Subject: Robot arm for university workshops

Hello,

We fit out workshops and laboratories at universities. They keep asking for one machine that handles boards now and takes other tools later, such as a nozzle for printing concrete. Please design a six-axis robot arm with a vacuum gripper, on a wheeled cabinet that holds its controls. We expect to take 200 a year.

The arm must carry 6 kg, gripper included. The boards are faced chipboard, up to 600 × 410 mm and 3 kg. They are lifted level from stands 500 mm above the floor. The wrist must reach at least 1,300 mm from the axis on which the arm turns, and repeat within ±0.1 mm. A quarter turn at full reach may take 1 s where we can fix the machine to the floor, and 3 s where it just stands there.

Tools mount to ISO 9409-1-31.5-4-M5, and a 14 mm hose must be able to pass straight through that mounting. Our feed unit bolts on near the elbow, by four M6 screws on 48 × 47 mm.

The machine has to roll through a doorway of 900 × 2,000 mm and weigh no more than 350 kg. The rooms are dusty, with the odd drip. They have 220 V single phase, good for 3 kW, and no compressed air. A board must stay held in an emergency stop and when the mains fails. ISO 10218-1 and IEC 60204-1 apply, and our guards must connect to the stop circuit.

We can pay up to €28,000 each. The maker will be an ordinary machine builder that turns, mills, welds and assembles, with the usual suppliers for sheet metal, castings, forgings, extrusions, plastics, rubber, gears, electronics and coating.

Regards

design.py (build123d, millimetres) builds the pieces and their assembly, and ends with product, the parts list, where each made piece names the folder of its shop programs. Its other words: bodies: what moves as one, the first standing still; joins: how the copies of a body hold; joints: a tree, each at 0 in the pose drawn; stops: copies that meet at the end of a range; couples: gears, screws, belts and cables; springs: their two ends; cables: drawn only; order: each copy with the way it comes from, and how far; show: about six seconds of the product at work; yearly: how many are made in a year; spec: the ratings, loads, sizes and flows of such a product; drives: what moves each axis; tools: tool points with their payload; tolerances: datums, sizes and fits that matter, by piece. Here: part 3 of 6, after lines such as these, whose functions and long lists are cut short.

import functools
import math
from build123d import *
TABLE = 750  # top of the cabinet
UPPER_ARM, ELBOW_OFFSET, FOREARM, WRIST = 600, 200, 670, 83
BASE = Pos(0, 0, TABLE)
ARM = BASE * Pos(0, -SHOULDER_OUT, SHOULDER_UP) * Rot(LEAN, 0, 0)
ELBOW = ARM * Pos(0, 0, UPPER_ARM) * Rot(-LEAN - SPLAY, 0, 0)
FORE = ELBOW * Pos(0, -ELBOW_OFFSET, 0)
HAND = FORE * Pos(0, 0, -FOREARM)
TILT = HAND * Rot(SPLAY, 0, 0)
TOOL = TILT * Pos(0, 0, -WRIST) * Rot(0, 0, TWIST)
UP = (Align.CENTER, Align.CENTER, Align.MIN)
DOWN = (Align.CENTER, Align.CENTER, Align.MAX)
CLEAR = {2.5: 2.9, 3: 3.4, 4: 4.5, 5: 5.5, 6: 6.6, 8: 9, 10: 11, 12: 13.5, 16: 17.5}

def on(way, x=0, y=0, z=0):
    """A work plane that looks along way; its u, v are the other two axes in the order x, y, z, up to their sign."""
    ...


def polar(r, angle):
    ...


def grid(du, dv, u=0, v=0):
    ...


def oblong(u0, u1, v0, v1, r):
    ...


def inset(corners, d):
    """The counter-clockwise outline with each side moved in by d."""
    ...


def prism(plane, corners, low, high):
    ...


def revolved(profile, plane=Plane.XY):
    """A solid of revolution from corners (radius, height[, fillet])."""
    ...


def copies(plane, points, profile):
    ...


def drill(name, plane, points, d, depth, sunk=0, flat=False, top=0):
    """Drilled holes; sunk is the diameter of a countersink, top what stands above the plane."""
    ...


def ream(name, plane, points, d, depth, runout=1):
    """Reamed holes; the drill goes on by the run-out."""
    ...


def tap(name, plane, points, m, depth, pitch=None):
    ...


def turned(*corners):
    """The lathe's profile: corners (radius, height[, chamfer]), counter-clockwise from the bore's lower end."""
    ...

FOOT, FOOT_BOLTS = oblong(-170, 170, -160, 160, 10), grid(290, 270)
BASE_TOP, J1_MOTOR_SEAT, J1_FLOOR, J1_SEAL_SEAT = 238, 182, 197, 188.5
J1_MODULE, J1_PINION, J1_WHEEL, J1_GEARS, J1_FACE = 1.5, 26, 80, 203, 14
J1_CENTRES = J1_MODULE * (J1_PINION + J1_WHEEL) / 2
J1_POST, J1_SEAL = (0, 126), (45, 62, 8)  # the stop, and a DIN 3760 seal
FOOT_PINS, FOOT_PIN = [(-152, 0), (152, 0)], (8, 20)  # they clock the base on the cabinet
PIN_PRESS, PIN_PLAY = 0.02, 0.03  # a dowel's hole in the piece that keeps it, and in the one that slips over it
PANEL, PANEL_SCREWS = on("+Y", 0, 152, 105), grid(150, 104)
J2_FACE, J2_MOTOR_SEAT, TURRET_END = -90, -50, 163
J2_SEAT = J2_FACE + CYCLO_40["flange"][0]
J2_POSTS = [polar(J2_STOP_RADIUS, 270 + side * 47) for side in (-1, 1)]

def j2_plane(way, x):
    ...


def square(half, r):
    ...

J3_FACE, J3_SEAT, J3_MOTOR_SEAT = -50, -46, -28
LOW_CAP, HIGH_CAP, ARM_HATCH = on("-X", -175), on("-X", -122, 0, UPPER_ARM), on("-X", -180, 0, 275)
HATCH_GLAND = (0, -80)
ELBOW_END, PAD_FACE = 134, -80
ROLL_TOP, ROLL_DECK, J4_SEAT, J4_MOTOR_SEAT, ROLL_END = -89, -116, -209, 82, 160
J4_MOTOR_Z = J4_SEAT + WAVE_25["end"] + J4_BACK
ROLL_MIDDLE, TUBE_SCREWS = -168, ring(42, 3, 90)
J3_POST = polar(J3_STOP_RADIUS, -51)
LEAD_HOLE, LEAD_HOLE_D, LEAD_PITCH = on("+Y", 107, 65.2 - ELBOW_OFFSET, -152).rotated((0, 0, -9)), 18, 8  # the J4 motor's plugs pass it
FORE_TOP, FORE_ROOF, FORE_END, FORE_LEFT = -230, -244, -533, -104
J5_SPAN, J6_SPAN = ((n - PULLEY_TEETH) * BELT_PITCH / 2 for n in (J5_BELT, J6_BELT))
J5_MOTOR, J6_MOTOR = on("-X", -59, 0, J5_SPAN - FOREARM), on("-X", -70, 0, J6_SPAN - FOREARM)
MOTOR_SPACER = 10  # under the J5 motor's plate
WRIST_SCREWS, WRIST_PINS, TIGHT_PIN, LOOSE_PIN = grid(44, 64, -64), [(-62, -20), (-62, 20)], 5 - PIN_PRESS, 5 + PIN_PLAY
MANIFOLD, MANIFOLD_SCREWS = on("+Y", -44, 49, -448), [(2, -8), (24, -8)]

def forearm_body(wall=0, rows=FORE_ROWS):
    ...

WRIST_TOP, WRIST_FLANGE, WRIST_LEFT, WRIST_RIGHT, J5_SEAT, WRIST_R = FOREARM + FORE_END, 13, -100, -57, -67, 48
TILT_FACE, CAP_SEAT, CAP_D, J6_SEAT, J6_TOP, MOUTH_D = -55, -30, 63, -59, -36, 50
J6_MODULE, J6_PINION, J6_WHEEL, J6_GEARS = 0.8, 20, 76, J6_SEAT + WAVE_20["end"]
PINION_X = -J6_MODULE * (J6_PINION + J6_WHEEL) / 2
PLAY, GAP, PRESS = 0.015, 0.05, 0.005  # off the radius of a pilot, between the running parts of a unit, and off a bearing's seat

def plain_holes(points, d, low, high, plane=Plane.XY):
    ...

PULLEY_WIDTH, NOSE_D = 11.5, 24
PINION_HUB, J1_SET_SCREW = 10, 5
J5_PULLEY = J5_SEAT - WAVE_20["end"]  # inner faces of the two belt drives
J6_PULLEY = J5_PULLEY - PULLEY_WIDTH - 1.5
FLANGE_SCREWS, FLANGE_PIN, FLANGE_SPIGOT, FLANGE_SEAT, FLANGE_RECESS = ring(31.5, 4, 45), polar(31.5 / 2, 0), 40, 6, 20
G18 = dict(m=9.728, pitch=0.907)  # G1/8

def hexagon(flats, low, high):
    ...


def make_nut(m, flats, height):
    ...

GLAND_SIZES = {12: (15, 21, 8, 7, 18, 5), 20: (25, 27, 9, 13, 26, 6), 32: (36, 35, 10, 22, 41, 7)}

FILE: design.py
def make_gland(m):
    flats, height, length, way = GLAND_SIZES[m][:4]
    r, neck = flats / 2 - 0.1, round(0.4 * height)
    with BuildPart() as gland:
        add(revolved([(0, -length), (m / 2, -length), (m / 2, 0), (r - 1, 0), (r - 1, neck), (r, neck), (r, height, r - way / 2 - 1), (0, height)]))
        add([hexagon(flats, 0, round(0.24 * height)), hexagon(flats, neck, round(0.7 * height))])
        Hole(way / 2)
    return gland.part


def make_gland_nut(m):
    return make_nut(m, *GLAND_SIZES[m][4:])


RUBBER_GROMMET_HOLE = 20  # hole in the panel
RUBBER_GROMMET_T = 3  # panel thickness
RUBBER_GROMMET_BORE = 15  # bore, for the cable
RUBBER_GROMMET_OD = 25  # flange diameter
RUBBER_GROMMET_F = 2  # flange thickness, each side
RUBBER_GROMMET_H = 7  # height over all
RUBBER_GROMMET_SKIN = 0  # skin that closes the bore at the outer face, 0 if open


def make_rubber_grommet_grommet():
    with BuildPart() as grommet:
        with Locations((0, 0, RUBBER_GROMMET_F / 2), (0, 0, -RUBBER_GROMMET_T - RUBBER_GROMMET_F / 2)):
            Cylinder(RUBBER_GROMMET_OD / 2, RUBBER_GROMMET_F)
        fillet(grommet.edges(), 0.4 * RUBBER_GROMMET_F)
        with Locations((0, 0, -RUBBER_GROMMET_T / 2)):
            Cylinder(RUBBER_GROMMET_HOLE / 2, RUBBER_GROMMET_T)  # the groove that the panel sits in
        with Locations((0, 0, RUBBER_GROMMET_F - RUBBER_GROMMET_SKIN)):
            Cylinder(RUBBER_GROMMET_BORE / 2, RUBBER_GROMMET_H - RUBBER_GROMMET_SKIN, align=(Align.CENTER, Align.CENTER, Align.MAX), mode=Mode.SUBTRACT)
        rims = grommet.edges().filter_by(GeomType.CIRCLE).filter_by(lambda e: abs(e.radius - RUBBER_GROMMET_BORE / 2) < 0.01).sort_by(Axis.Z)
        fillet(rims[:1] if RUBBER_GROMMET_SKIN else rims, 0.2 * RUBBER_GROMMET_F)
    return grommet.part


def make_lead_bush():
    r = LEAD_HOLE_D / 2 + 0.15
    with BuildPart() as bush:
        add(revolved([(0, -11), (r, -11, 0.8), (r, 0), (r + 2, 0), (r + 2, 2, 0.8), (0, 2)]))
        plain_holes([(side * LEAD_PITCH / 2, 0) for side in (-1, 1)], 6.2, -11, 2)
    return bush.part


# Rubber-lined P-clips for M5, with the bundle along y: its diameter, how far the screw lies from it, the rubber's run on the lower leg and its arc round the loop
LEAD_CLIP, SIGNAL_CLIP, POWER_CLIP = (13, 14, 6.21, 290), (16, 14.5, 7, 294), (18, 15, 7.49, 297)
CLIP_WIDTH, CLIP_SHEET, CLIP_LINER, CLIP_LEGS, CLIP_BEND, CLIP_HOLE, CLIP_WIDE = 12, 0.8, 1.5, 1.8, 1.5, 5.3, 14.4


def clip_axis(size):
    """The bundle's axis, from the screw's seat."""
    return -size[1], 0, size[0] / 2 + CLIP_LINER + CLIP_SHEET


def under_bundle(seat, size):
    return seat * Pos(-size[1], 0)


def make_clip_band(size):
    screw, z = size[1], clip_axis(size)[2]
    r, bend, upper, end = z - CLIP_SHEET / 2, CLIP_BEND + CLIP_SHEET / 2, CLIP_LEGS - CLIP_SHEET / 2, screw + CLIP_WIDTH / 2
    fall = math.degrees(math.asin((z - upper - bend) / (r + bend)))
    foot = polar(r + bend, fall)[0]
    with BuildPart() as band:
        with BuildLine(Plane.XZ) as path:
            Line((end, CLIP_SHEET / 2), (0, CLIP_SHEET / 2))
            CenterArc((0, z), r, -90, -270 - fall)
            CenterArc((foot, upper + bend), bend, 180 - fall, 90 + fall)
            Line((foot, upper), (end, upper))
        with BuildSketch(on("-X", end, 0, CLIP_SHEET / 2)):
            Rectangle(CLIP_WIDTH, CLIP_SHEET)
        sweep(path=path.line)
        plain_holes([(screw, 0)], CLIP_HOLE, -5, 5)
        fillet(band.edges().filter_by(Axis.Z).group_by(Axis.X)[-1], 0.4 * CLIP_WIDTH)
    return band.part


def make_clip_liner(size):
    _, _, run, arc = size
    with BuildPart() as liner:
        with BuildSketch(Plane.YZ) as channel:  # it grips the band's edges
            with Locations((0, CLIP_LINER / 2)):
                Rectangle(CLIP_WIDE, CLIP_LINER + 2 * CLIP_SHEET)
            with Locations((0, CLIP_SHEET / 2)):
                Rectangle(CLIP_WIDTH + 0.1, CLIP_SHEET + 0.1, mode=Mode.SUBTRACT)
            with Locations((0, -0.5)):
                Rectangle(CLIP_WIDTH - 4, 1.2, mode=Mode.SUBTRACT)
        extrude(amount=run)
        revolve(channel.sketch, Axis((0, 0, clip_axis(size)[2]), (0, 1, 0)), arc)
        split(bisect_by=Plane.XY)  # the screw presses the lips flat on the face below
    return liner.part


FITTING_HEIGHT = 16.5


def make_fitting():
    with BuildPart() as fitting:
        add(revolved([(0, -6), (G18["m"] / 2, -6), (G18["m"] / 2, 0), (5.9, 0), (5.9, FITTING_HEIGHT, 0.5), (0, FITTING_HEIGHT)]))
        add(hexagon(13, 0, 5))
        add(revolved([(0, -6), (2, -6), (2, 3), (3, 3), (3, 12), (4.8, 12), (4.8, 13.5), (4, 13.5), (4, FITTING_HEIGHT), (0, FITTING_HEIGHT)]), mode=Mode.SUBTRACT)
    return fitting.part


def make_fitting_collar():
    with BuildPart() as collar:
        add(revolved([(3, 12), (4.8, 12), (4.8, 13.5), (4, 13.5), (4, FITTING_HEIGHT), (5.8, FITTING_HEIGHT), (5.8, FITTING_HEIGHT + 4, 1), (3, FITTING_HEIGHT + 4)]))
    return collar.part


# ======================================================================
# Gripper: origin in the tool flange's face
# ======================================================================
SHEET, LUG_SHEET, BAR, BAR_LENGTH, RING_SEAT_D = 4, 5, 20, 288, 19
STEM_X, STEM_Y, STROKE = 160, 114, 40
LUG_TOP, CUP_TOP, CUP_LIP = -SHEET - BAR, -141, -178
LUG_UNDER = LUG_TOP - LUG_SHEET
GUIDE_LOW, GUIDE_TOP, ROD_TOP = LUG_UNDER - 5, -8, 18
BOARD, BOARD_PLACE = (600, 408, 12), Pos(-23, -18, CUP_LIP) * Rot(0, 0, -3)


def make_gripper_plate():
    reach = STEM_Y + BAR / 2
    with BuildPart() as plate:
        with BuildSketch():
            Rectangle(104, 2 * reach)
            with Locations((0, reach), (0, -reach)):
                RectangleRounded(48, 2 * (reach - 58), 3, mode=Mode.SUBTRACT)
            with Locations(*FLANGE_SCREWS):
                Circle(CLEAR[5] / 2, mode=Mode.SUBTRACT)
        extrude(amount=SHEET)
        ream("centring ring", on("+Z", z=SHEET), [(0, 0)], RING_SEAT_D, SHEET + 1)
        ream("tool pin", on("+Z", z=SHEET), [FLANGE_PIN], TIGHT_PIN, SHEET + 1)
    return plate.part


def make_centring_ring():
    """Pressed into the gripper plate, it enters the tool flange's recess"""
    r, pilot = RING_SEAT_D / 2 + 0.02, FLANGE_RECESS / 2 - PLAY
    with BuildPart() as centring:
        turned((8, -SHEET), (r, -SHEET, 0.3), (r, 0), (pilot, 0), (pilot, 4, 0.5), (8, 4))
    return centring.part


def make_box_tube(side, wall, length):
    with BuildPart() as tube:
        with BuildSketch():
            RectangleRounded(side, side, 1.5 * wall)
            RectangleRounded(side - 2 * wall, side - 2 * wall, 0.5 * wall, mode=Mode.SUBTRACT)
        extrude(amount=length)
    return tube.part


def make_gripper_bar():
    return make_box_tube(BAR, 1.5, BAR_LENGTH)


def make_lug():
    with BuildPart() as lug:
        with BuildSketch():
            Circle(16)
            Rectangle(40, BAR, align=(Align.MAX, Align.CENTER))
            Circle(8.25, mode=Mode.SUBTRACT)
        extrude(amount=LUG_SHEET)
    return lug.part


def make_stem_guide():
    with BuildPart() as guide:
        add(revolved([(0, LUG_UNDER), (8, LUG_UNDER), (8, GUIDE_TOP), (0, GUIDE_TOP)]))
        add(hexagon(22, GUIDE_LOW, LUG_UNDER))
        Hole(4.5 + GAP)
    return guide.part


def make_stem_rod():
    """The guide's nut slips over its head."""
    shoulder = GUIDE_LOW - STROKE
    with BuildPart() as rod:
        add(revolved([(0, CUP_TOP - 7), (G18["m"] / 2, CUP_TOP - 7), (G18["m"] / 2, CUP_TOP), (7, CUP_TOP), (7, CUP_TOP + 3), (5.3, CUP_TOP + 3), (5.3, shoulder), (4.5, shoulder), (4.5, GUIDE_TOP), (0, GUIDE_TOP)]))
        add(hexagon(12, GUIDE_TOP, ROD_TOP))
        Hole(2)
        plain_holes([(0, 0)], G18["m"], ROD_TOP - 8, ROD_TOP)
    return rod.part


SPRING_SEAT, SPRING_WIRE, SPRING_MEAN, SPRING_COILS, STEM_SPRING_FREE = CUP_TOP + 3, 1, 12.4, 24, 124


def make_stem_spring():
    """Its closed end coils are left out"""
    height = GUIDE_LOW - SPRING_SEAT - SPRING_WIRE
    with BuildPart() as spring:
        with BuildLine():
            coil = Helix(height / SPRING_COILS, height, SPRING_MEAN / 2, (0, 0, SPRING_WIRE / 2))
        with BuildSketch(Plane(coil @ 0, z_dir=coil % 0)):
            Circle(SPRING_WIRE / 2)
        sweep(is_frenet=True)
    return spring.part


def make_cup_back():
    with BuildPart() as back:
        add(revolved([(2, -12), (16, -12), (16, -6), (22.5, -6), (22.5, 0, 3), (G18["m"] / 2, 0), (G18["m"] / 2, -9), (2, -9)]))
    return back.part


def make_cup():
    lip = CUP_LIP - CUP_TOP
    with BuildPart() as cup:
        add(revolved([(16, -6), (16, -12), (6, -12), (6, -22), (32, -24, 4), (39, lip), (41.5, lip), (41.5, lip + 2), (37, -23), (37, -19.5, 1.5), (34, -19.5), (34, -13, 1.5), (30, -13), (30, -6, 3)]))
    return cup.part


def make_board():
    with BuildPart() as board:
        Box(*BOARD, align=DOWN)
    return board.part


TIE_Z = -382


def make_tie():
    with BuildPart() as tie:
        add(forearm_body(-1.4).cut(forearm_body()) & prism(Plane.XY, 300, TIE_Z, TIE_Z + 4.8))
        with Locations((FORE_LEFT + 0.2, -36, TIE_Z + 2.4)):
            Box(6, 8, 8, align=(Align.MAX, Align.CENTER, Align.CENTER))
            Box(22, 1.4, 4.8, align=(Align.MAX, Align.CENTER, Align.CENTER))
    return tie.part


MANIFOLD_SIZE, GALLERY = (72, 25, 20), (4, 10)
MANIFOLD_PORTS = [(u, GALLERY[0]) for u in (-22, 0, 22)]
MANIFOLD_ENDS = [on(way, side * MANIFOLD_SIZE[0] / 2, *GALLERY) for way, side in (("-X", -1), ("+X", 1))]


def make_manifold():
    back = on("+Z", z=MANIFOLD_SIZE[2])
    with BuildPart() as manifold:
        Box(*MANIFOLD_SIZE, align=UP)
        for end in MANIFOLD_ENDS:
            tap("end port", end, [(0, 0)], depth=7, **G18)
            drill("gallery", end, [(0, 0)], 6, MANIFOLD_SIZE[0] / 2 + 1)
        tap("ports", back, MANIFOLD_PORTS, depth=7, **G18)
        drill("screws", back, MANIFOLD_SCREWS, CLEAR[4], MANIFOLD_SIZE[2] + 1)
    return manifold.part


# ======================================================================
# Connector plate behind the base
# ======================================================================
PANEL_THICK, STANDOFF, PCB = 4, 6, 1.6
# MIL-DTL-5015 shells, each for one job so that no plug fits another's socket: flange, its screws' pitch and size, coupling thread and its lead, rear end
POWER_SHELL = dict(flange=63.5, pitch=49.2, m=4, thread=57.15, lead=1.59, rear=52.4)
ENCODER_SHELL = dict(flange=50.8, pitch=39.7, m=3, thread=44.45, lead=1.41, rear=41.3)
PENDANT_SHELL = dict(flange=38.1, pitch=29.4, m=3, thread=31.75, lead=1.41, rear=28.6)
GUARD_SHELL = dict(flange=30.2, pitch=23, m=3, thread=22.2, lead=1.27, rear=19)
SOCKET_FLANGE, SOCKET_REAR, SOCKET_PLAY, PLUG_END = 4, 18, 0.7, 62
POWER_SOCKET, ENCODER_SOCKET, AIR_PORT, BASE_EARTH = (-43, 8), (48, 18), (48, -28), (-48, -40)
BATTERY_BOARD, BATTERY_HOLES, BATTERY_PLACE, BATTERY_PLUG = (42, 88), grid(34, 80), (5, 0), (8, -35.5)
CELLS = [(-9, 5), (9, 5)]


def shifted(points, u, v):
    return [(a + u, b + v) for a, b in points]


def socket_screws(shell, place=(0, 0)):
    return grid(shell["pitch"], shell["pitch"], *place)


def make_connector_plate():
    top = on("+Z", z=PANEL_THICK)
    with BuildPart() as plate:
        add(prism(Plane.XY, oblong(-83, 83, -60, 60, 9), 0, PANEL_THICK))
        plain_holes(PANEL_SCREWS, CLEAR[5], 0, PANEL_THICK)
        plain_holes([AIR_PORT], 14.5, 0, PANEL_THICK)
        for shell, place in ((POWER_SHELL, POWER_SOCKET), (ENCODER_SHELL, ENCODER_SOCKET)):
            plain_holes([place], shell["rear"] + SOCKET_PLAY, 0, PANEL_THICK)
            tap("socket", top, socket_screws(shell, place), shell["m"], PANEL_THICK + 2)
        tap("board", top, shifted(BATTERY_HOLES, *BATTERY_PLACE), 3, PANEL_THICK + 1)
    return plate.part


def make_socket(shell):
    r, rear = shell["thread"] / 2, shell["rear"] / 2
    with BuildPart() as socket:
        add(prism(Plane.XY, square(shell["flange"] / 2, 3), 0, SOCKET_FLANGE))
        add(revolved([(0, -SOCKET_REAR), (rear, -SOCKET_REAR), (rear, SOCKET_FLANGE), (r, SOCKET_FLANGE), (r, 19), (r - 3.2, 19), (r - 3.2, 8), (0, 8)]))
        plain_holes(socket_screws(shell), CLEAR[shell["m"]], 0, SOCKET_FLANGE)
    return socket.part


def make_plug(shell):
    r = shell["thread"] / 2
    with BuildPart() as plug:
        add(revolved([(0, 8), (r - 3.3, 8), (r - 3.3, 19), (r, 19), (r, 9), (r + 2.6, 9), (r + 2.6, 27, 1.5), (r - 2.2, 27), (r - 2.2, 48), (r / 2, 54), (r / 2, PLUG_END), (0, PLUG_END)]))
    return plug.part


def make_bulkhead():
    with BuildPart() as union:
        add(revolved([(0, -18), (7, -18), (7, 0), (6, 0), (6, 14), (0, 14)]))
        add(hexagon(17, 0, 5))
        Hole(3)
    return union.part


def make_standoff():
    with BuildPart() as standoff:
        add(hexagon(5.5, 0, STANDOFF))
        Cylinder(1.5, 4, align=DOWN)
        plain_holes([(0, 0)], 3, STANDOFF - 5, STANDOFF)
    return standoff.part


PILLAR_M = 5  # both threads, major diameter
PILLAR_PITCH = 0.8  # thread pitch
PILLAR_L = 30  # length of the hexagon, the height that it gives
PILLAR_STUD = 8  # stud length
PILLAR_AF = 8  # width across flats
PILLAR_DEPTH = 10  # female thread depth


def make_clip_pillar():
    up, down = (Align.CENTER, Align.CENTER, Align.MIN), (Align.CENTER, Align.CENTER, Align.MAX)
    with BuildPart() as standoff:
        Cylinder(0.59 * PILLAR_AF, PILLAR_L, align=up)
        chamfer(standoff.edges().filter_by(GeomType.CIRCLE), 0.08 * PILLAR_AF)  # turned ends, which cut the hexagon's corners
        with BuildSketch():
            RegularPolygon(PILLAR_AF / 2, 6, major_radius=False, rotation=30)
        extrude(amount=PILLAR_L, mode=Mode.INTERSECT)
        with Locations((0, 0, PILLAR_L)):
            Cylinder(PILLAR_M / 2, PILLAR_DEPTH, align=down, mode=Mode.SUBTRACT)  # female thread, at its major diameter
        Cylinder(PILLAR_M / 2 - 0.65 * PILLAR_PITCH, 1.5 * PILLAR_PITCH, align=down)  # undercut
        with Locations((0, 0, -1.5 * PILLAR_PITCH)):
            Cylinder(PILLAR_M / 2, PILLAR_STUD - 1.5 * PILLAR_PITCH, align=down)  # stud
        chamfer(standoff.edges().group_by(Axis.Z)[0], 0.6 * PILLAR_PITCH)
    return standoff.part


def make_circuit_board(size, holes, pegs=()):
    with BuildPart() as board:
        add(prism(Plane.XY, oblong(-size[0] / 2, size[0] / 2, -size[1] / 2, size[1] / 2, 0), 0, PCB))
        plain_holes(holes, 3.2, 0, PCB)
        if pegs:
            plain_holes(pegs, 2.64, 0, PCB)
    return board.part


def make_battery_board():
    return make_circuit_board(BATTERY_BOARD, BATTERY_HOLES, [(u + 6 * side, v + 23.24 * side) for u, v in CELLS for side in (-1, 1)])  # pegs of the AA holders


# ======================================================================
# Cabinet
# ======================================================================
SIDE, FRONT, BACK, TUBE, TUBE_WALL, SKIN, DECK = 360, -290, 410, 40, 4, 1.5, 12  # floor and top are equally thick
CASTOR_TOP, FLOOR, UNDER_TOP = 82, 90, TABLE - DECK
POST_X, POST_YS, FRONT_RAIL_Y = SIDE - TUBE / 2, (FRONT + TUBE / 2, BACK - TUBE / 2), -230
RAIL_ZS, CARRIER_ZS = (FLOOR + DECK + TUBE / 2, UNDER_TOP - TUBE / 2), (220, 640)
INSIDE_X, INSIDE_Y, INSIDE_Z = SIDE - TUBE, (FRONT + TUBE, BACK - TUBE), (RAIL_ZS[0] + TUBE / 2, RAIL_ZS[1] - TUBE / 2)
CASTORS, CASTOR_SCREWS = grid(650, 630, 0, (FRONT + BACK) / 2), grid(58, 58)
CABLE_SLOT, MOTOR_HATCH = oblong(-225, 225, 240, 320, 12), oblong(-70, 70, 10, 135, 12)  # the J1 motor comes out downward
BEARER_XS, BEARER_START, CARRIER_THICK, GLAND_SHEET = (100, -100), FRONT_RAIL_Y + TUBE / 2, 8, 3
GLAND_SCREWS = grid(2 * BEARER_XS[0], 50, 0, 280)
GLAND_PLATE = inset(CABLE_SLOT, 1.5)
TRUNK_GLANDS = {"Power gland": (32, [(43, 292)]), "Encoder gland": (20, [(-48, 280)]), "Small gland": (12, [(0, 262), (0, 298)])}
DOOR_HALF, DOOR_LOW, DOOR_HIGH, DOOR_LIP = 315.5, 100, UNDER_TOP - 2, 20
PIVOT, HINGE_ZS, CATCH_Z = (310.5, -283), (219, 626), 422
LEAF_SCREWS, POST_SCREWS, CATCH_SCREWS = grid(16, 32, 294), (-16, 16), (-17.5, 17.5)
PLATE, PLATE_THICK = on("-Y", 0, INSIDE_Y[1], sum(CARRIER_ZS) / 2), 4
PLATE_FACE, PLATE_BOLTS = PLATE.offset(PLATE_THICK), grid(560, CARRIER_ZS[1] - CARRIER_ZS[0])

# Panel-mounted units: width, height, depth, and place on the mounting plate
MODULES = {
    "J1 drive": (55, 160, 170, -262, 88), "J2 drive": (80, 160, 170, -182, 88), "J3 drive": (55, 160, 170, -102, 88),
    "J4 drive": (40, 160, 150, -42, 88), "J5 drive": (40, 160, 150, 10, 88), "J6 drive": (40, 160, 150, 62, 88),
    "Controller": (110, 160, 70, 145, 88), "Braking resistor": (50, 160, 30, 270, 88),
    "Breaker": (36, 80, 70, -268, -100), "Mains filter": (58, 110, 45, -208, -100), "Contactor": (45, 78, 86, -143, -100),
    "Safety relay": (45, 100, 114, -88, -100), "Power supply": (97, 140, 30, -12, -100),
    "Terminal strip": (120, 40, 45, 108, -50), "Vacuum valve": (30, 60, 35, 205, -62), "Vacuum switch": (30, 40, 30, 258, -62),
    "Earth bar": (66, 16, 12, -145, -173),
}
BRAKE_BOARD, BRAKE_MIDDLE, BRAKE_PLACE, BRAKE_ROW = (162, 70), -6, (146, -146), 27
BRAKE_HOLES = grid(154, 62) + [(BRAKE_MIDDLE, -31), (BRAKE_MIDDLE, 31)]
# Its terminals: switched inlet, six brakes, valve, pump, fan, steady inlet
BRAKE_COLUMNS = sorted(BRAKE_MIDDLE + side * (11.5 + 12 * k) for side, count in ((-1, 5), (1, 6)) for k in range(count))
PUMP, TANK, PUMP_SCREWS = (150, 120), (130, -20), grid(120, 56)
FRAME_EARTH, DOOR_EARTH = (-170, 40), (250, 190)
LEFT, RIGHT = (on(way, side * (SIDE - 5), (FRONT + BACK) / 2, sum(INSIDE_Z) / 2) for way, side in (("-X", -1), ("+X", 1)))
STOP_BUTTON, ISOLATOR, PENDANT, FAN, FAN_SCREWS = (230, 220), (120, 220), (20, 220), (-120, -170), grid(105, 105)
GUARD, RELEASE, PENDANT_PLACE, MODE_SWITCH = (-60, 220), (-180, 220), (30, 10), (230, 140)
ISOLATOR_SCREWS, PENDANT_SCREWS = grid(36, 36), socket_screws(PENDANT_SHELL, PENDANT) + socket_screws(GUARD_SHELL, GUARD)
RELEASE_BODY, RELEASE_SCREWS = (96, 30, 38), [(-55, 0), (55, 0)]
REAR, MAINS_GLAND, OUTLET = on("+Y", 0, BACK, sum(INSIDE_Z) / 2), (260, -250), (0, 130)
LOCK, LOCK_D, LOCK_GRIP = (-290, 465), 22, TUBE + 0.3
TIE_DOWNS = grid(560, 530, 0, 75)  # M12, for the site's floor brackets


def ears(name):
    _, height, _, u, v = MODULES[name]
    return [(u, v + side * (height / 2 + 6)) for side in (-1, 1)]


def make_rear_post():
    return make_box_tube(TUBE, TUBE_WALL, UNDER_TOP - FLOOR)


def make_front_post():
    """Tapped for the hinges and for the catch, so that it serves on either side."""
    heights = [z + dz for z in HINGE_ZS for dz in POST_SCREWS] + [CATCH_Z + dz for dz in CATCH_SCREWS]
    with BuildPart() as post:
        add(make_rear_post())
        tap("hinge and catch screws", on("-X", -TUBE / 2, 0, -FLOOR), [(0, z) for z in heights], 4, TUBE_WALL + 2)
    return post.part


def make_side_rail():
    return make_box_tube(TUBE, TUBE_WALL, INSIDE_Y[1] - INSIDE_Y[0])


def make_cross_rail():
    return make_box_tube(TUBE, TUBE_WALL, 2 * INSIDE_X)


def make_carrier():
    with BuildPart() as carrier:
        add(prism(Plane.XY, oblong(0, CARRIER_THICK, -TUBE / 2, TUBE / 2, 0), 0, 2 * INSIDE_X))
        tap("plate screws", on("-X", z=INSIDE_X), [(0, u) for u, _ in PLATE_BOLTS[:2]], 6, CARRIER_THICK + 2)
    return carrier.part


def make_bearer():
    with BuildPart() as bearer:
        add(make_box_tube(TUBE, TUBE_WALL, INSIDE_Y[1] - BEARER_START))
        tap("gland plate screws", on("+Y", y=TUBE / 2), [(0, y - BEARER_START) for _, y in GLAND_SCREWS[1:3]], 4, TUBE_WALL + 2)
    return bearer.part


def make_gland_plate():
    """It lies in the cable slot, on the bearers."""
    with BuildPart() as plate:
        add(prism(Plane.XY, GLAND_PLATE, 0, GLAND_SHEET))
        plain_holes(GLAND_SCREWS, CLEAR[4], 0, GLAND_SHEET)
        for m, places in TRUNK_GLANDS.values():
            plain_holes(places, m + 0.3, 0, GLAND_SHEET)
    return plate.part


def make_sealant_bead():
    """It fills the gap round the gland plate, so that nothing drips on the drives."""
    with BuildPart() as bead:
        add(prism(Plane.XY, CABLE_SLOT, 0, GLAND_SHEET))
        add(prism(Plane.XY, GLAND_PLATE, 0, GLAND_SHEET), mode=Mode.SUBTRACT)
    return bead.part


def make_cabinet_top():
    with BuildPart() as top:
        add(prism(Plane.XY, oblong(-SIDE, SIDE, FRONT, BACK, 1.5 * TUBE_WALL), 0, DECK))
        add([prism(Plane.XY, opening, 0, DECK) for opening in (CABLE_SLOT, MOTOR_HATCH)], mode=Mode.SUBTRACT)
        tap("foot bolts", on("+Z", z=DECK), FOOT_BOLTS, 12, DECK + 4)
        ream("foot pins", on("+Z", z=DECK), FOOT_PINS, FOOT_PIN[0] + PIN_PLAY, DECK + 1)
    return top.part


def make_cabinet_floor():
    x, (y0, y1), front = INSIDE_X, INSIDE_Y, FRONT + DOOR_LIP + 3
    with BuildPart() as floor:
        add(prism(Plane.XY, [(-x, front), (x, front), (x, y0), (SIDE, y0), (SIDE, y1), (x, y1), (x, BACK), (-x, BACK), (-x, y1), (-SIDE, y1), (-SIDE, y0), (-x, y0)], 0, DECK))
        tap("pump screws", on("+Z", z=DECK), shifted(PUMP_SCREWS, *PUMP) + shifted(PUMP_SCREWS, *TANK), 4, DECK + 2)
        tap("tie-downs", on("+Z", z=DECK), TIE_DOWNS, 12, DECK + 4)
    return floor.part


def make_castor_plate():
    with BuildPart() as plate:
        add(prism(Plane.XY, square(40, 3), 0, FLOOR - CASTOR_TOP))
        tap("castor screws", on("+Z", z=FLOOR - CASTOR_TOP), CASTOR_SCREWS, 6, FLOOR - CASTOR_TOP + 2)
    return plate.part


def make_right_panel():
    with BuildPart() as panel:
        Box(INSIDE_Y[1] - INSIDE_Y[0], INSIDE_Z[1] - INSIDE_Z[0], SKIN, align=DOWN)
    return panel.part


def air_slots(u, v, low, high):
    for row in range(-48, 49, 8):
        half = round(math.sqrt(56**2 - row**2))
        add(prism(on("+Z", u, v + row), oblong(-half, half, -2.25, 2.25, 2.25), low, high), mode=Mode.SUBTRACT)


def make_left_panel():
    sockets = [([place], shell["rear"] + SOCKET_PLAY) for shell, place in ((PENDANT_SHELL, PENDANT), (GUARD_SHELL, GUARD))]
    m4_holes = shifted(ISOLATOR_SCREWS, *ISOLATOR) + shifted(FAN_SCREWS, *FAN) + shifted(RELEASE_SCREWS, *RELEASE)
    with BuildPart() as panel:
        add(make_right_panel())
        for places, d in (([STOP_BUTTON, MODE_SWITCH], 22.3), ([ISOLATOR], 10), *sockets, (PENDANT_SCREWS, CLEAR[3]), (m4_holes, CLEAR[4])):
            plain_holes(places, d, -SKIN, 0)
        add(prism(on("+Z", *MODE_SWITCH), oblong(-1.6, 1.6, 0, 12.95, 0), -SKIN, 0), mode=Mode.SUBTRACT)  # IEC 60947-5-1 notch
        add(prism(on("+Z", *RELEASE), [(u, v, 1) for u, v in grid(RELEASE_BODY[0] + 1, RELEASE_BODY[1] + 1)], -SKIN, 0), mode=Mode.SUBTRACT)
        air_slots(*FAN, -SKIN, 0)
    return panel.part


def make_back_panel():
    with BuildPart() as panel:
        Box(2 * SIDE - 12, UNDER_TOP - FLOOR - 16, SKIN, align=UP)
        plain_holes([MAINS_GLAND], 20.5, 0, SKIN)
        plain_holes(shifted(FAN_SCREWS, *OUTLET), CLEAR[4], 0, SKIN)
        air_slots(*OUTLET, 0, SKIN)
    return panel.part


FILTER_SEAT = 3


def make_filter():
    """A louvred guard for the fan's inlet and for the outlet; its mat is left out"""
    with BuildPart() as guard:
        add(prism(Plane.XY, square(63, 6), 0, 12))
        plain_holes([(0, 0)], 116, 0, 10)
        plain_holes(FAN_SCREWS, CLEAR[4], 0, FILTER_SEAT)
        plain_holes(FAN_SCREWS, 9, FILTER_SEAT, 12)
        air_slots(0, 0, 10, 12)
    return guard.part


def make_release_unit():
    """Six shrouded buttons; each lifts one brake while it is held. Their travel is left out"""
    width, height, depth = RELEASE_BODY
    with BuildPart() as unit:
        add(prism(Plane.XY, oblong(-62, 62, -21, 21, 4), 0, 3))
        add(prism(Plane.XY, [(u, v, 2) for u, v in grid(width, height)], -depth, 0))
        add(copies(Plane.XY, [(15 * k - 37.5, 0) for k in range(6)], [(0, 3), (7, 3), (7, 9), (5.5, 9), (5.5, 4), (5, 4), (5, 7), (0, 7)]))
        plain_holes(RELEASE_SCREWS, CLEAR[4], 0, 3)
    return unit.part


PENDANT_SIZE, PENDANT_MAGNET = (280, 190, 42), (66, 8)


def make_pendant():
    """Taken to the operator's place outside the arm's sweep, it has the emergency stop, the enabling switch and the reset."""
    width, height, depth = PENDANT_SIZE
    with BuildPart() as pendant:
        add(prism(Plane.XY, [(u, v, 24) for u, v in grid(width, height)], 0, depth))
        fillet(pendant.edges().group_by(Axis.Z)[-1], 8)
        add(prism(Plane.XY, oblong(-70, 110, -60, 60, 3), depth - 2, depth), mode=Mode.SUBTRACT)
        add(revolved([(0, 0), (9, 0), (9, 8), (16, 8), (16, 20, 6), (0, 20)], on("+Z", -105, 55, depth)))
        plain_holes([(0, 0)], PENDANT_MAGNET[0], 0, PENDANT_MAGNET[1])
    return pendant.part


def make_pendant_magnet():
    with BuildPart() as magnet:
        Cylinder(PENDANT_MAGNET[0] / 2, PENDANT_MAGNET[1], align=UP)
    return magnet.part


FINGER_SLOT, FINGER_SIZE, DOOR_RADIUS = (-232, 590), (75, 28), 2
DOOR_HOLES = [p for z in HINGE_ZS for p in shifted(LEAF_SCREWS, 0, z)]


def make_door():
    """Origin in the outer face, on the floor; z points outward."""
    inner = [(DOOR_HIGH - SKIN, -DOOR_LIP), (DOOR_HIGH - SKIN, -SKIN, DOOR_RADIUS), (DOOR_LOW + SKIN, -SKIN, DOOR_RADIUS), (DOOR_LOW + SKIN, -DOOR_LIP)]
    outer = [(DOOR_LOW, -DOOR_LIP), (DOOR_LOW, 0, DOOR_RADIUS + SKIN), (DOOR_HIGH, 0, DOOR_RADIUS + SKIN), (DOOR_HIGH, -DOOR_LIP)]
    with BuildPart() as door:
        add(prism(on("+X"), outer + inner, -DOOR_HALF, DOOR_HALF))
        plain_holes(DOOR_HOLES, CLEAR[4], -SKIN, 0)
        plain_holes([LOCK], LOCK_D + 0.5, -SKIN, 0)
        with BuildSketch():
            with Locations(FINGER_SLOT):
                SlotOverall(*FINGER_SIZE)
        extrude(amount=-SKIN, mode=Mode.SUBTRACT)
    return door.part


def make_grip_cup():
    """It closes the finger slot from behind."""
    length, width = FINGER_SIZE
    room = [(u, v, 8) for u, v in grid(length + 6, width + 14)]
    with BuildPart() as cup:
        add(prism(Plane.XY, inset(room, -8), -2, 0))
        add(prism(Plane.XY, inset(room, -2), -18, 0))
        add(prism(Plane.XY, room, -16, 0), mode=Mode.SUBTRACT)
    return cup.part


def make_lock_body():
    """The lock's pieces have their origin in the door's outer face."""
    with BuildPart() as body:
        add(revolved([(6, -18), (LOCK_D / 2, -18), (LOCK_D / 2, 0), (14, 0), (14, 4.5, 1.5), (8, 4.5), (8, -3), (6, -3)]))
    return body.part


def make_lock_spindle():
    r = 6 - GAP
    with BuildPart() as spindle:
        add(revolved([(0, -LOCK_GRIP), (r, -LOCK_GRIP), (r, -20), (8, -20), (8, -18 - GAP), (r, -18 - GAP), (r, GAP - 3), (8 - GAP, GAP - 3), (8 - GAP, -1), (0, -1)]))
        add(prism(Plane.XY, square(4, 0.5), -LOCK_GRIP - 4, 4))
    return spindle.part


def make_lock_cam():
    with BuildPart() as cam:
        add(prism(Plane.XY, oblong(-45, 10, -9.5, 9.5, 6), -LOCK_GRIP - 4, -LOCK_GRIP))
        add(prism(Plane.XY, square(4, 0.5), -LOCK_GRIP - 4, -LOCK_GRIP), mode=Mode.SUBTRACT)
    return cam.part


def make_hinge_frame():
    """Both leaves have their origin on the pivot, at the hinge's middle."""
    wall, middle = INSIDE_X - PIVOT[0], POST_YS[0] - PIVOT[1]
    with BuildPart() as leaf:
        add(prism(Plane.XY, oblong(wall - 2, wall, middle - 6, middle + 14, 0), -23, 23))
        add(prism(Plane.XY, [(-2, 0), (2, 0), (2, 9), (wall - 2, 9), (wall - 2, 13), (-2, 13, 3)], -6, 6))
        Cylinder(3.5, 12)
        Cylinder(1.5, 46)
        plain_holes([(middle, z) for z in POST_SCREWS], CLEAR[4], wall - 2, wall, on("+X"))
    return leaf.part


def make_hinge_leaf():
    back = FRONT + SKIN - PIVOT[1]
    with BuildPart() as leaf:
        add(prism(Plane.XY, oblong(-32, 0, back, back + 4, 0), -23, 23))
        Cylinder(3.5, 46)
        Cylinder(4, 12 + 2 * GAP, mode=Mode.SUBTRACT)
        Hole(1.5 + GAP)
        plain_holes(shifted(LEAF_SCREWS, -PIVOT[0], 0), 4, -back - 4, -back, on("-Y"))
    return leaf.part


def make_catch():
    """It lies on the post; its poles, along -x, hold the steel door."""
    reach = POST_YS[0] - FRONT - SKIN
    with BuildPart() as catch:
        add(prism(Plane.XY, oblong(-8, 8, -23, 23, 3), 0, 3))
        add(prism(Plane.XY, oblong(-reach, 8, -12, 12, 1), 0, 14))
        plain_holes([(0, v) for v in CATCH_SCREWS], CLEAR[4], 0, 3)
    return catch.part


WHEEL_D, WHEEL_OFFSET, FOOT_OFFSET, CASTOR_PAD = 50, -20, 28, 5


def make_castor_mount():
    """The castor's pieces have their origin on the floor, under the swivel."""
    with BuildPart() as mount:
        add(prism(Plane.XY, square(36.5, 5), CASTOR_TOP - 4, CASTOR_TOP))
        add(revolved([(0, 64), (14, 64), (14, 68), (10, 68), (10, 72), (26, 72), (26, CASTOR_TOP - 4), (0, CASTOR_TOP - 4)]))
        plain_holes(CASTOR_SCREWS, CLEAR[6], CASTOR_TOP - 4, CASTOR_TOP)
    return mount.part


def make_castor_body():
    with BuildPart() as body:
        add(prism(on("+X"), [(-36, 14, 8), (6, 14, 4), (14, 30, 4), (44, 30, 3), (44, 62, 12), (26, 72 - GAP, 3), (-30, 72 - GAP, 5), (-40, 50, 10)], -24, 24))
        add(prism(on("+X", 0, WHEEL_OFFSET, WHEEL_D / 2), WHEEL_D + 6, -13, 13), mode=Mode.SUBTRACT)
        add(prism(on("+X", 0, WHEEL_OFFSET, WHEEL_D / 2), 8, -13, 13))
        add(revolved([(0, 64 - GAP), (14 + GAP, 64 - GAP), (14 + GAP, 68 + GAP), (10 + GAP, 68 + GAP), (10 + GAP, 72), (0, 72)]), mode=Mode.SUBTRACT)
    return body.part


def make_castor_wheel():
    with BuildPart() as wheel:
        add(revolved([(4 + GAP, GAP - 13), (8, GAP - 13), (8, -12), (WHEEL_D / 2, -12, 3), (WHEEL_D / 2, 12, 3), (8, 12), (8, 13 - GAP), (4 + GAP, 13 - GAP)], on("+X", 0, WHEEL_OFFSET, WHEEL_D / 2)))
    return wheel.part


def make_castor_foot():
    """Wound down, as at work."""
    with BuildPart() as foot:
        add(revolved([(0, CASTOR_PAD), (19, CASTOR_PAD), (19, 11, 3), (6, 12), (6, 22), (12, 22, 1), (12, 30), (0, 30)], on("+Z", 0, FOOT_OFFSET)))
    return foot.part


def make_castor_pad():
    with BuildPart() as tread:
        add(revolved([(0, 0), (19, 0, 1), (19, CASTOR_PAD), (0, CASTOR_PAD)], on("+Z", 0, FOOT_OFFSET)))
    return tread.part


def make_mounting_plate():
    with BuildPart() as plate:
        add(prism(Plane.XY, oblong(-300, 300, -230, 230, 5), 0, PLATE_THICK))
        plain_holes(PLATE_BOLTS, CLEAR[6], 0, PLATE_THICK)
        tap("units", on("+Z", z=PLATE_THICK), [p for name in MODULES for p in ears(name)], 4, PLATE_THICK + 2)
        tap("board", on("+Z", z=PLATE_THICK), shifted(BRAKE_HOLES, *BRAKE_PLACE), 3, PLATE_THICK + 1)
    return plate.part


def make_module(name):
    """A housing with two mounting ears, vent slots in its sides and two terminal blocks on its front."""
    width, height, depth, u, v = MODULES[name]
    with BuildPart() as module:
        add(prism(Plane.XY, oblong(-width / 2, width / 2, -height / 2 - 12, height / 2 + 12, 2), 0, 2))
        add(prism(Plane.XY, oblong(-width / 2, width / 2, -height / 2, height / 2, 2), 2, depth))
        with Locations((0, 0.3 * height, depth), (0, -0.3 * height, depth)):
            Box(width - 6, 0.25 * height, 10, align=UP)
        if depth > 140:
            with Locations(*((side * width / 2, 0, z) for side in (-1, 1) for z in range(30, depth - 20, 20))):
                Box(3, 0.7 * height, 5, mode=Mode.SUBTRACT)
        plain_holes(shifted(ears(name), -u, -v), CLEAR[4], 0, 2)
    return module.part


STUD_FLANGE, LUG_THICK, LOCK_WASHER, LUG_END = 2, 1, 1.6, (18.4, 0, 2.8)


def make_earth_stud():
    with BuildPart() as stud:
        add(revolved([(0, 0), (6, 0), (6, STUD_FLANGE), (3, STUD_FLANGE), (3, STUD_FLANGE + 10), (0, STUD_FLANGE + 10)]))
    return stud.part


def make_earth_lug():
    with BuildPart() as lug:
        Cylinder(6, LUG_THICK, align=UP)
        add(prism(Plane.XY, oblong(0, 13, -2.4, 2.4, 0), 0, LUG_THICK))
        add(revolved([(1.8, 12.2), (2.8, 12.2), (2.8, LUG_END[0]), (1.8, LUG_END[0])], on("+X", z=LUG_END[2])))
        plain_holes([(0, 0)], 6.4, 0, LUG_THICK)
    return lug.part


def make_brake_board():
    return make_circuit_board(BRAKE_BOARD, BRAKE_HOLES)


def make_pump():
    with BuildPart() as pump:
        add(prism(Plane.XY, oblong(-68, 68, -35, 35, 5), 0, 2))
        add(prism(Plane.XY, oblong(0, 54, -27, 27, 6), 2, 92))
        add(prism(on("+X", 0, 0, 30), 48, -75, 0))
        add(copies(on("+Z", z=92), [(15, 0), (39, 0)], [(0, 0), (4, 0), (4, 14), (0, 14)]))
        plain_holes(PUMP_SCREWS, CLEAR[4], 0, 2)
    return pump.part


TANK_PORTS, TANK_TOP = [(-25, 0), (25, 0)], 126


def make_tank():
    with BuildPart() as tank:
        add(prism(Plane.XY, oblong(-68, 68, -35, 35, 5), 0, 2))
        add(revolved([(0, 2), (33, 2), (33, 6), (50, 6, 14), (50, 112, 16), (0, 112)]))
        add(copies(on("+Z", z=112), TANK_PORTS, [(0, 0), (6, 0), (6, TANK_TOP - 112), (0, TANK_TOP - 112)]))
        plain_holes(PUMP_SCREWS, CLEAR[4], 0, 2)
    return tank.part


def make_fan_frame():
    with BuildPart() as frame:
        add(prism(Plane.XY, square(60, 6), 0, 25))
        Hole(57.8)
        for turn in (45, 135):
            Box(118, 5, 3, rotation=(0, 0, turn), align=UP)
        add(revolved([(0, 0), (21, 0), (21, 3), (4, 3), (4, 14), (7, 14), (7, 18), (0, 18)]))
        plain_holes(FAN_SCREWS, 4.3, 0, 25)
    return frame.part


def make_fan_rotor():
    with BuildPart() as rotor:
        add(revolved([(4 + GAP, 3 + GAP), (21, 3 + GAP), (21, 24, 2), (0, 24), (0, 18 + GAP), (7 + GAP, 18 + GAP), (7 + GAP, 14 - GAP), (4 + GAP, 14 - GAP)]))
        with PolarLocations(37, 7):
            with Locations(Pos(0, 0, 14) * Rot(35, 0, 0)):
                Box(37, 26, 1.5)
    return rotor.part


# Emergency stop for a 22 mm hole, to its data sheet; the panel's outer face is at z = 0
STOP_D = 22  # threaded body in the hole
STOP_COLLAR = 29.5  # collar diameter
STOP_COLLAR_H = 11  # collar height
STOP_HEAD = 40  # mushroom head diameter
STOP_HEAD_H = 19  # head height
STOP_RISE = 39  # head's top above the panel, without a key
STOP_TRAVEL = 5  # travel to the latch
STOP_KEY_D = 0  # lock barrel in the head, 0 for twist release
STOP_PANEL = 2  # panel thickness that it is drawn for
STOP_MAX_PANEL = 5  # thickest panel
STOP_NUT = 29  # fixing ring diameter
STOP_NUT_H = 6  # fixing ring height
STOP_DEEP = 47  # depth behind the panel's front, without solder tabs
STOP_BLOCK_W = 10  # width of one contact block
STOP_BLOCK_L = 38  # length of the contact blocks
STOP_BLOCKS = 2  # contact blocks side by side
STOP_SCREW = 5.5  # head of a terminal screw, turned from behind (0: solder tabs)
STOP_TERM_W = 0  # solder tab's width (0: screw terminals)
STOP_TERM_T = 0  # solder tab's thickness
STOP_TERM_L = 0  # solder tab's length


def make_stop_body():
    with BuildPart() as body:
        Cylinder(STOP_COLLAR / 2, STOP_COLLAR_H, align=(Align.CENTER, Align.CENTER, Align.MIN))
        fillet(body.edges().group_by(Axis.Z)[-1], 1.2)
        Cylinder(STOP_D / 2, STOP_MAX_PANEL + STOP_NUT_H + 2, rotation=(180, 0, 0), align=(Align.CENTER, Align.CENTER, Align.MIN))
        with Locations((0, 0, STOP_COLLAR_H)):
            Cylinder(0.41 * STOP_D + 0.15, 2 * STOP_TRAVEL + 2, mode=Mode.SUBTRACT)  # the head's stem slides here
    return body.part


def make_stop_head():
    with BuildPart() as head:
        with Locations((0, 0, STOP_RISE - STOP_HEAD_H / 2)):
            Cylinder(STOP_HEAD / 2, STOP_HEAD_H)
        fillet(head.edges().group_by(Axis.Z)[-1], 0.5 * STOP_HEAD_H)
        fillet(head.edges().group_by(Axis.Z)[0], 1.5)
        with Locations((0, 0, STOP_COLLAR_H - 0.8)):
            Cylinder(0.41 * STOP_D, STOP_RISE - STOP_COLLAR_H - 2, align=(Align.CENTER, Align.CENTER, Align.MIN))
        if STOP_KEY_D:
            with Locations((0, 0, STOP_RISE - 1)):
                Cylinder(STOP_KEY_D / 2, 5, align=(Align.CENTER, Align.CENTER, Align.MIN))
            with Locations((0, 0, STOP_RISE + 4)):
                Box(2, 0.55 * STOP_KEY_D, 6, mode=Mode.SUBTRACT)  # keyway
        else:
            with BuildSketch(Plane.XY.offset(STOP_RISE)):  # arrows that show the way to turn
                for a in (0, 120, 240):
                    SlotArc(CenterArc((0, 0), 0.19 * STOP_HEAD, a, 60), 0.035 * STOP_HEAD)
                    with Locations(Location((0.19 * STOP_HEAD * math.cos(math.radians(a)), 0.19 * STOP_HEAD * math.sin(math.radians(a)), 0), (0, 0, a + 30))):
                        RegularPolygon(0.07 * STOP_HEAD, 3)
            extrude(amount=-0.7, mode=Mode.SUBTRACT)
    return head.part


def make_stop_nut():
    with BuildPart() as nut:
        with Locations((0, 0, -STOP_PANEL - STOP_NUT_H / 2)):
            Cylinder(STOP_NUT / 2, STOP_NUT_H)
            with PolarLocations(STOP_NUT / 2, 12):
                Cylinder(0.05 * STOP_NUT, STOP_NUT_H, mode=Mode.SUBTRACT)
            Cylinder(STOP_D / 2, STOP_NUT_H, mode=Mode.SUBTRACT)
    return nut.part


def make_stop_contacts():
    top = -STOP_MAX_PANEL - STOP_NUT_H - 2
    with BuildPart() as contacts:
        with Locations((0, 0, top - 3)):
            Box(STOP_COLLAR, STOP_COLLAR, 6)  # coupling on the body's end
        fillet(contacts.edges().filter_by(Axis.Z), 2)
        with Locations((0, 0, (top - 6 - STOP_DEEP) / 2)):
            with GridLocations(STOP_BLOCK_W, 0, STOP_BLOCKS, 1):
                Box(STOP_BLOCK_W - 0.3, STOP_BLOCK_L, STOP_DEEP + top - 6)
        if STOP_SCREW:
            with GridLocations(STOP_BLOCK_W, STOP_BLOCK_L, STOP_BLOCKS, 2):
                with Locations((0, 0, 8 - STOP_DEEP)):
                    Box(4.5, 12, 4.5, mode=Mode.SUBTRACT)  # the wire goes in at the block's end
            with GridLocations(STOP_BLOCK_W, STOP_BLOCK_L - 10, STOP_BLOCKS, 2):
                with Locations((0, 0, -STOP_DEEP)):
                    Cylinder(STOP_SCREW / 2 + 0.5, 6, mode=Mode.SUBTRACT)
                with Locations((0, 0, 2.2 - STOP_DEEP)):
                    Cylinder(STOP_SCREW / 2, 2.4)  # terminal screw, sunk
                with Locations((0, 0, 1 - STOP_DEEP)):
                    Box(STOP_SCREW, 1, 1.6, mode=Mode.SUBTRACT)
        else:
            with Locations((0, 0, -STOP_DEEP - STOP_TERM_L / 2)):
                with GridLocations(STOP_BLOCK_W, STOP_BLOCK_L - 1.6 * STOP_TERM_W, STOP_BLOCKS, 2):
                    Box(STOP_TERM_W, STOP_TERM_T, STOP_TERM_L)
    return contacts.part


# Key switch for a 22 mm hole, to its data sheet: automatic as drawn, teach a quarter turn on; the key comes out at both
MODE_THROW = 90
MODE_BEZEL = 30  # bezel diameter
MODE_RIM = 9  # bezel height above the panel
MODE_FACE = 19  # diameter of the turning part in the bezel
MODE_TALL = 42  # highest point above the panel
MODE_DRAWN = 45  # pointer as drawn, left of upright
MODE_PANEL = 2  # panel thickness that the nut is drawn for
MODE_BLOCKS = 2  # contact blocks, side by side
MODE_DEPTH = 45  # depth behind the panel's front, without wires


def make_mode_head():
    with BuildPart() as head:
        with Locations((0, 0, MODE_RIM / 2)):
            Cylinder(MODE_BEZEL / 2, MODE_RIM)
        chamfer(head.edges().group_by(Axis.Z)[-1], 1.5)
        with Locations((0, 0, -8)):
            Cylinder(11, 16)  # M22 barrel through the panel
        with Locations((0, 11.5, -0.4 * MODE_PANEL)):
            Box(3, 2.4, 0.8 * MODE_PANEL)  # lug that sits in the hole's notch
        with Locations((0, 0, MODE_RIM / 2 + 1)):
            Cylinder(MODE_FACE / 2 + 0.15, MODE_RIM - 2, mode=Mode.SUBTRACT)  # pocket for the turning part
        with Locations((0, 0, -9)):
            Cylinder(8, 14, mode=Mode.SUBTRACT)
    return head.part


def make_mode_nut():
    with BuildPart() as nut:
        with Locations((0, 0, -MODE_PANEL - 2.5)):
            Cylinder(14.3, 5)
            Cylinder(11, 5, mode=Mode.SUBTRACT)
            with PolarLocations(14.6, 12):
                Cylinder(1.2, 5, mode=Mode.SUBTRACT)  # grips for the ring spanner
    return nut.part


def make_mode_lock():
    with BuildPart() as lock:
        with Locations((0, 0, MODE_RIM / 2 + 1.75)):
            Cylinder(MODE_FACE / 2, MODE_RIM - 0.5)
        chamfer(lock.edges().group_by(Axis.Z)[-1], 0.6)
        with Locations((0, 0, (MODE_RIM + MODE_TALL) / 2 - 6)):
            Box(2, 8, MODE_TALL - MODE_RIM - 12)  # the key's blade
        with BuildSketch(Plane.YZ):
            with Locations((0, MODE_TALL - 10)):
                RectangleRounded(24, 20, 7)
            with Locations((0, MODE_TALL - 5)):
                Circle(2.5, mode=Mode.SUBTRACT)  # for a key ring
        extrude(amount=1, both=True)
    return lock.part.rotate(Axis.Z, MODE_DRAWN)


def make_mode_contacts():
    deep = MODE_DEPTH - 20
    with BuildPart() as block:
        with Locations((0, 0, -16)):
            Box(30, 34, 8)  # carrier, clamped on the barrel
        with Locations((0, 0, -14)):
            Cylinder(11.05, 4, mode=Mode.SUBTRACT)
        with Locations((0, 0, -20 - deep / 2)):
            with GridLocations(20, 1, MODE_BLOCKS, 1):
                Box(9.8, 40, deep)
        with Locations((0, 0, -MODE_DEPTH)):
            with GridLocations(20, 30, MODE_BLOCKS, 2):
                Cylinder(3.3, 8, mode=Mode.SUBTRACT)
        with Locations((0, 0, -MODE_DEPTH + 3)):
            with GridLocations(20, 30, MODE_BLOCKS, 2):
                Cylinder(2.9, 2)  # terminal screws
                with Locations((0, 0, -1)):
                    Box(5, 0.8, 1.2, mode=Mode.SUBTRACT)
        with Locations((0, 0, -MODE_DEPTH + 8)):
            with GridLocations(20, 40, MODE_BLOCKS, 2):
                Box(5, 8, 4, mode=Mode.SUBTRACT)  # wire entries
    return block.part


ISOLATOR_DEPTH, ISOLATOR_PLATE, ISOLATOR_ON, PADLOCK = 29.6, 5, 60, (18, 17)  # a padlock passes the knob and a lug on the plate when it is off


def make_isolator_body():
    with BuildPart() as body:
        add(prism(Plane.XY, square(21.5, 4), -ISOLATOR_DEPTH, -SKIN))
        plain_holes(ISOLATOR_SCREWS, 4, -SKIN - 12, -SKIN)
        plain_holes([(0, 0)], 6, -SKIN - 6, -SKIN)
    return body.part


def make_isolator_plate():
    with BuildPart() as plate:
        add(prism(Plane.XY, square(24, 3), 0, ISOLATOR_PLATE))
        add(prism(Plane.XY, oblong(-8, -5, 14.5, 22, 1), ISOLATOR_PLATE, 22))
        plain_holes([PADLOCK], 4, -8, -5, on("+X"))
        plain_holes(ISOLATOR_SCREWS, CLEAR[4], 0, ISOLATOR_PLATE)
        add(revolved([(0, 0), (3, 0), (3, 1), (6, 1), (6, 3), (3, 3), (3, ISOLATOR_PLATE), (0, ISOLATOR_PLATE)]), mode=Mode.SUBTRACT)
    return plate.part


def make_isolator_knob():
    with BuildPart() as knob:
        add(revolved([(0, -SKIN - 5), (3, -SKIN - 5), (3, 1), (6, 1), (6, 3), (3, 3), (3, ISOLATOR_PLATE), (14.5, ISOLATOR_PLATE), (14.5, 8), (0, 8)]))
        add(prism(Plane.XY, oblong(-4, 4, -17, 22, 3), 8, 25))
        plain_holes([PADLOCK], 4, -4, 4, on("+X"))
    return knob.part


# ======================================================================
# Where the units sit
# ======================================================================
CARRIER_THREAD, TURRET_WASHER = 22, 4
WORLD, FLIP = Location(), Rot(180, 0, 0)


def at(frame, plane, z=0):
    return frame * plane.location * Pos(0, 0, z)


def spots(frame, points, z=0, turn=WORLD):
    return [frame * Pos(u, v, z) * turn for u, v in points]


def radial(frame, z, tip, length):
    """The seat of a set screw that bears at that radius, along the frame's x."""
    return [at(frame, on("+X", tip + length, 0, z))]


J1_UNIT, J1_SERVO = BASE * Pos(0, 0, BASE_TOP), BASE * Pos(0, J1_CENTRES, J1_MOTOR_SEAT)
J1_GEAR = BASE * Pos(0, J1_CENTRES, J1_GEARS - PINION_HUB)
J2_UNIT, J2_OUT, J2_SERVO = at(BASE, j2_plane("-X", J2_SEAT)), at(ARM, on("-X", J2_SEAT)), at(BASE, j2_plane("-X", J2_MOTOR_SEAT))
J3_UNIT, J3_CASE, J3_SERVO = at(ELBOW, on("-X", J3_SEAT)), at(ARM, on("-X", J3_SEAT, 0, UPPER_ARM)), at(ELBOW, on("-X", J3_MOTOR_SEAT))
J4_UNIT, J4_SERVO = at(FORE, on("-Z", z=J4_SEAT)), at(FORE, on("-X", J4_MOTOR_SEAT, 0, J4_MOTOR_Z)) * Rot(0, 0, 180)
J4_GEAR, J4_RIM = at(FORE, on("+X", z=J4_MOTOR_Z)), at(FORE, on("-Z", z=J4_MOTOR_Z))
J5_UNIT, J5_OUT, J5_SERVO = at(HAND, on("+X", J5_SEAT)), at(TILT, on("+X", J5_SEAT)), at(FORE, J5_MOTOR, MOTOR_SPACER)
J6_UNIT, J6_OUT, J6_SERVO = at(TILT, on("-Z", z=J6_SEAT)), at(TOOL, on("-Z", z=WRIST + J6_SEAT)), at(FORE, J6_MOTOR)
CASES = [J1_SERVO * Rot(0, 0, 180), J2_SERVO * Rot(0, 0, 90), J3_SERVO * Rot(0, 0, 180), J4_SERVO, J5_SERVO, J6_SERVO]  # turned to bring the plugs into the open
J5_WHEEL, J6_WHEEL_AT = (at(HAND, on("-X", x)) * Rot(0, 0, 90) for x in (J5_PULLEY, J6_PULLEY))
J6_PULLEY_AT = at(TILT, on("-X", J6_PULLEY)) * Rot(0, 0, 90)  # its set screw stands over the shaft's flat
J6_GEAR, J6_INPUT = (frame * Rot(0, 0, side * 180 / J6_WHEEL) for frame, side in ((TILT * Pos(0, 0, J6_GEARS), 1), (J6_UNIT, -1)))
J5_DRIVER, J6_DRIVER = J5_WHEEL * Pos(J5_SPAN, 0, PULLEY_WIDTH) * FLIP, J6_WHEEL_AT * Pos(J6_SPAN, 0)
CROSS, UPRIGHT = at(TILT, on("+X")), TILT * Pos(PINION_X, 0)
CROSS_GEAR, UPRIGHT_GEAR = at(UPRIGHT, on("-X")) * Rot(0, 0, 90), UPRIGHT * FLIP
J1_STOP, J2_STOPS, J3_STOP = J1_UNIT * Pos(*J1_POST), spots(at(BASE, j2_plane("-X", J2_FACE)), J2_POSTS), at(ELBOW, on("-X", J3_FACE)) * Pos(*J3_POST)
SHOULDER_END, ELBOW_END_AT, ROLL_MOUTH = at(BASE, j2_plane("+X", TURRET_END)), at(ELBOW, on("+X", ELBOW_END)), at(FORE, on("+X", ROLL_END, 0, ROLL_MIDDLE))
HATCH_WAY, BACK_PLATE, BLOCK = at(ARM, ARM_HATCH) * Pos(*HATCH_GLAND), at(BASE, PANEL), at(FORE, MANIFOLD)
DOOR, CATCH, MOUNT = at(WORLD, on("-Y", y=FRONT)), at(WORLD, on("+X", -INSIDE_X, POST_YS[0], CATCH_Z)), at(WORLD, PLATE_FACE)
PUMP_AT, TANK_AT, FAN_AT = Pos(*PUMP, FLOOR + DECK), Pos(*TANK, FLOOR + DECK), at(WORLD, LEFT, -SKIN) * Pos(*FAN) * FLIP
STOP_AT, ISOLATOR_AT, PENDANT_AT, GUARD_AT, RELEASE_AT, PENDANT_REST, MODE_AT = spots(at(WORLD, LEFT), [STOP_BUTTON, ISOLATOR, PENDANT, GUARD, RELEASE, PENDANT_PLACE, MODE_SWITCH])
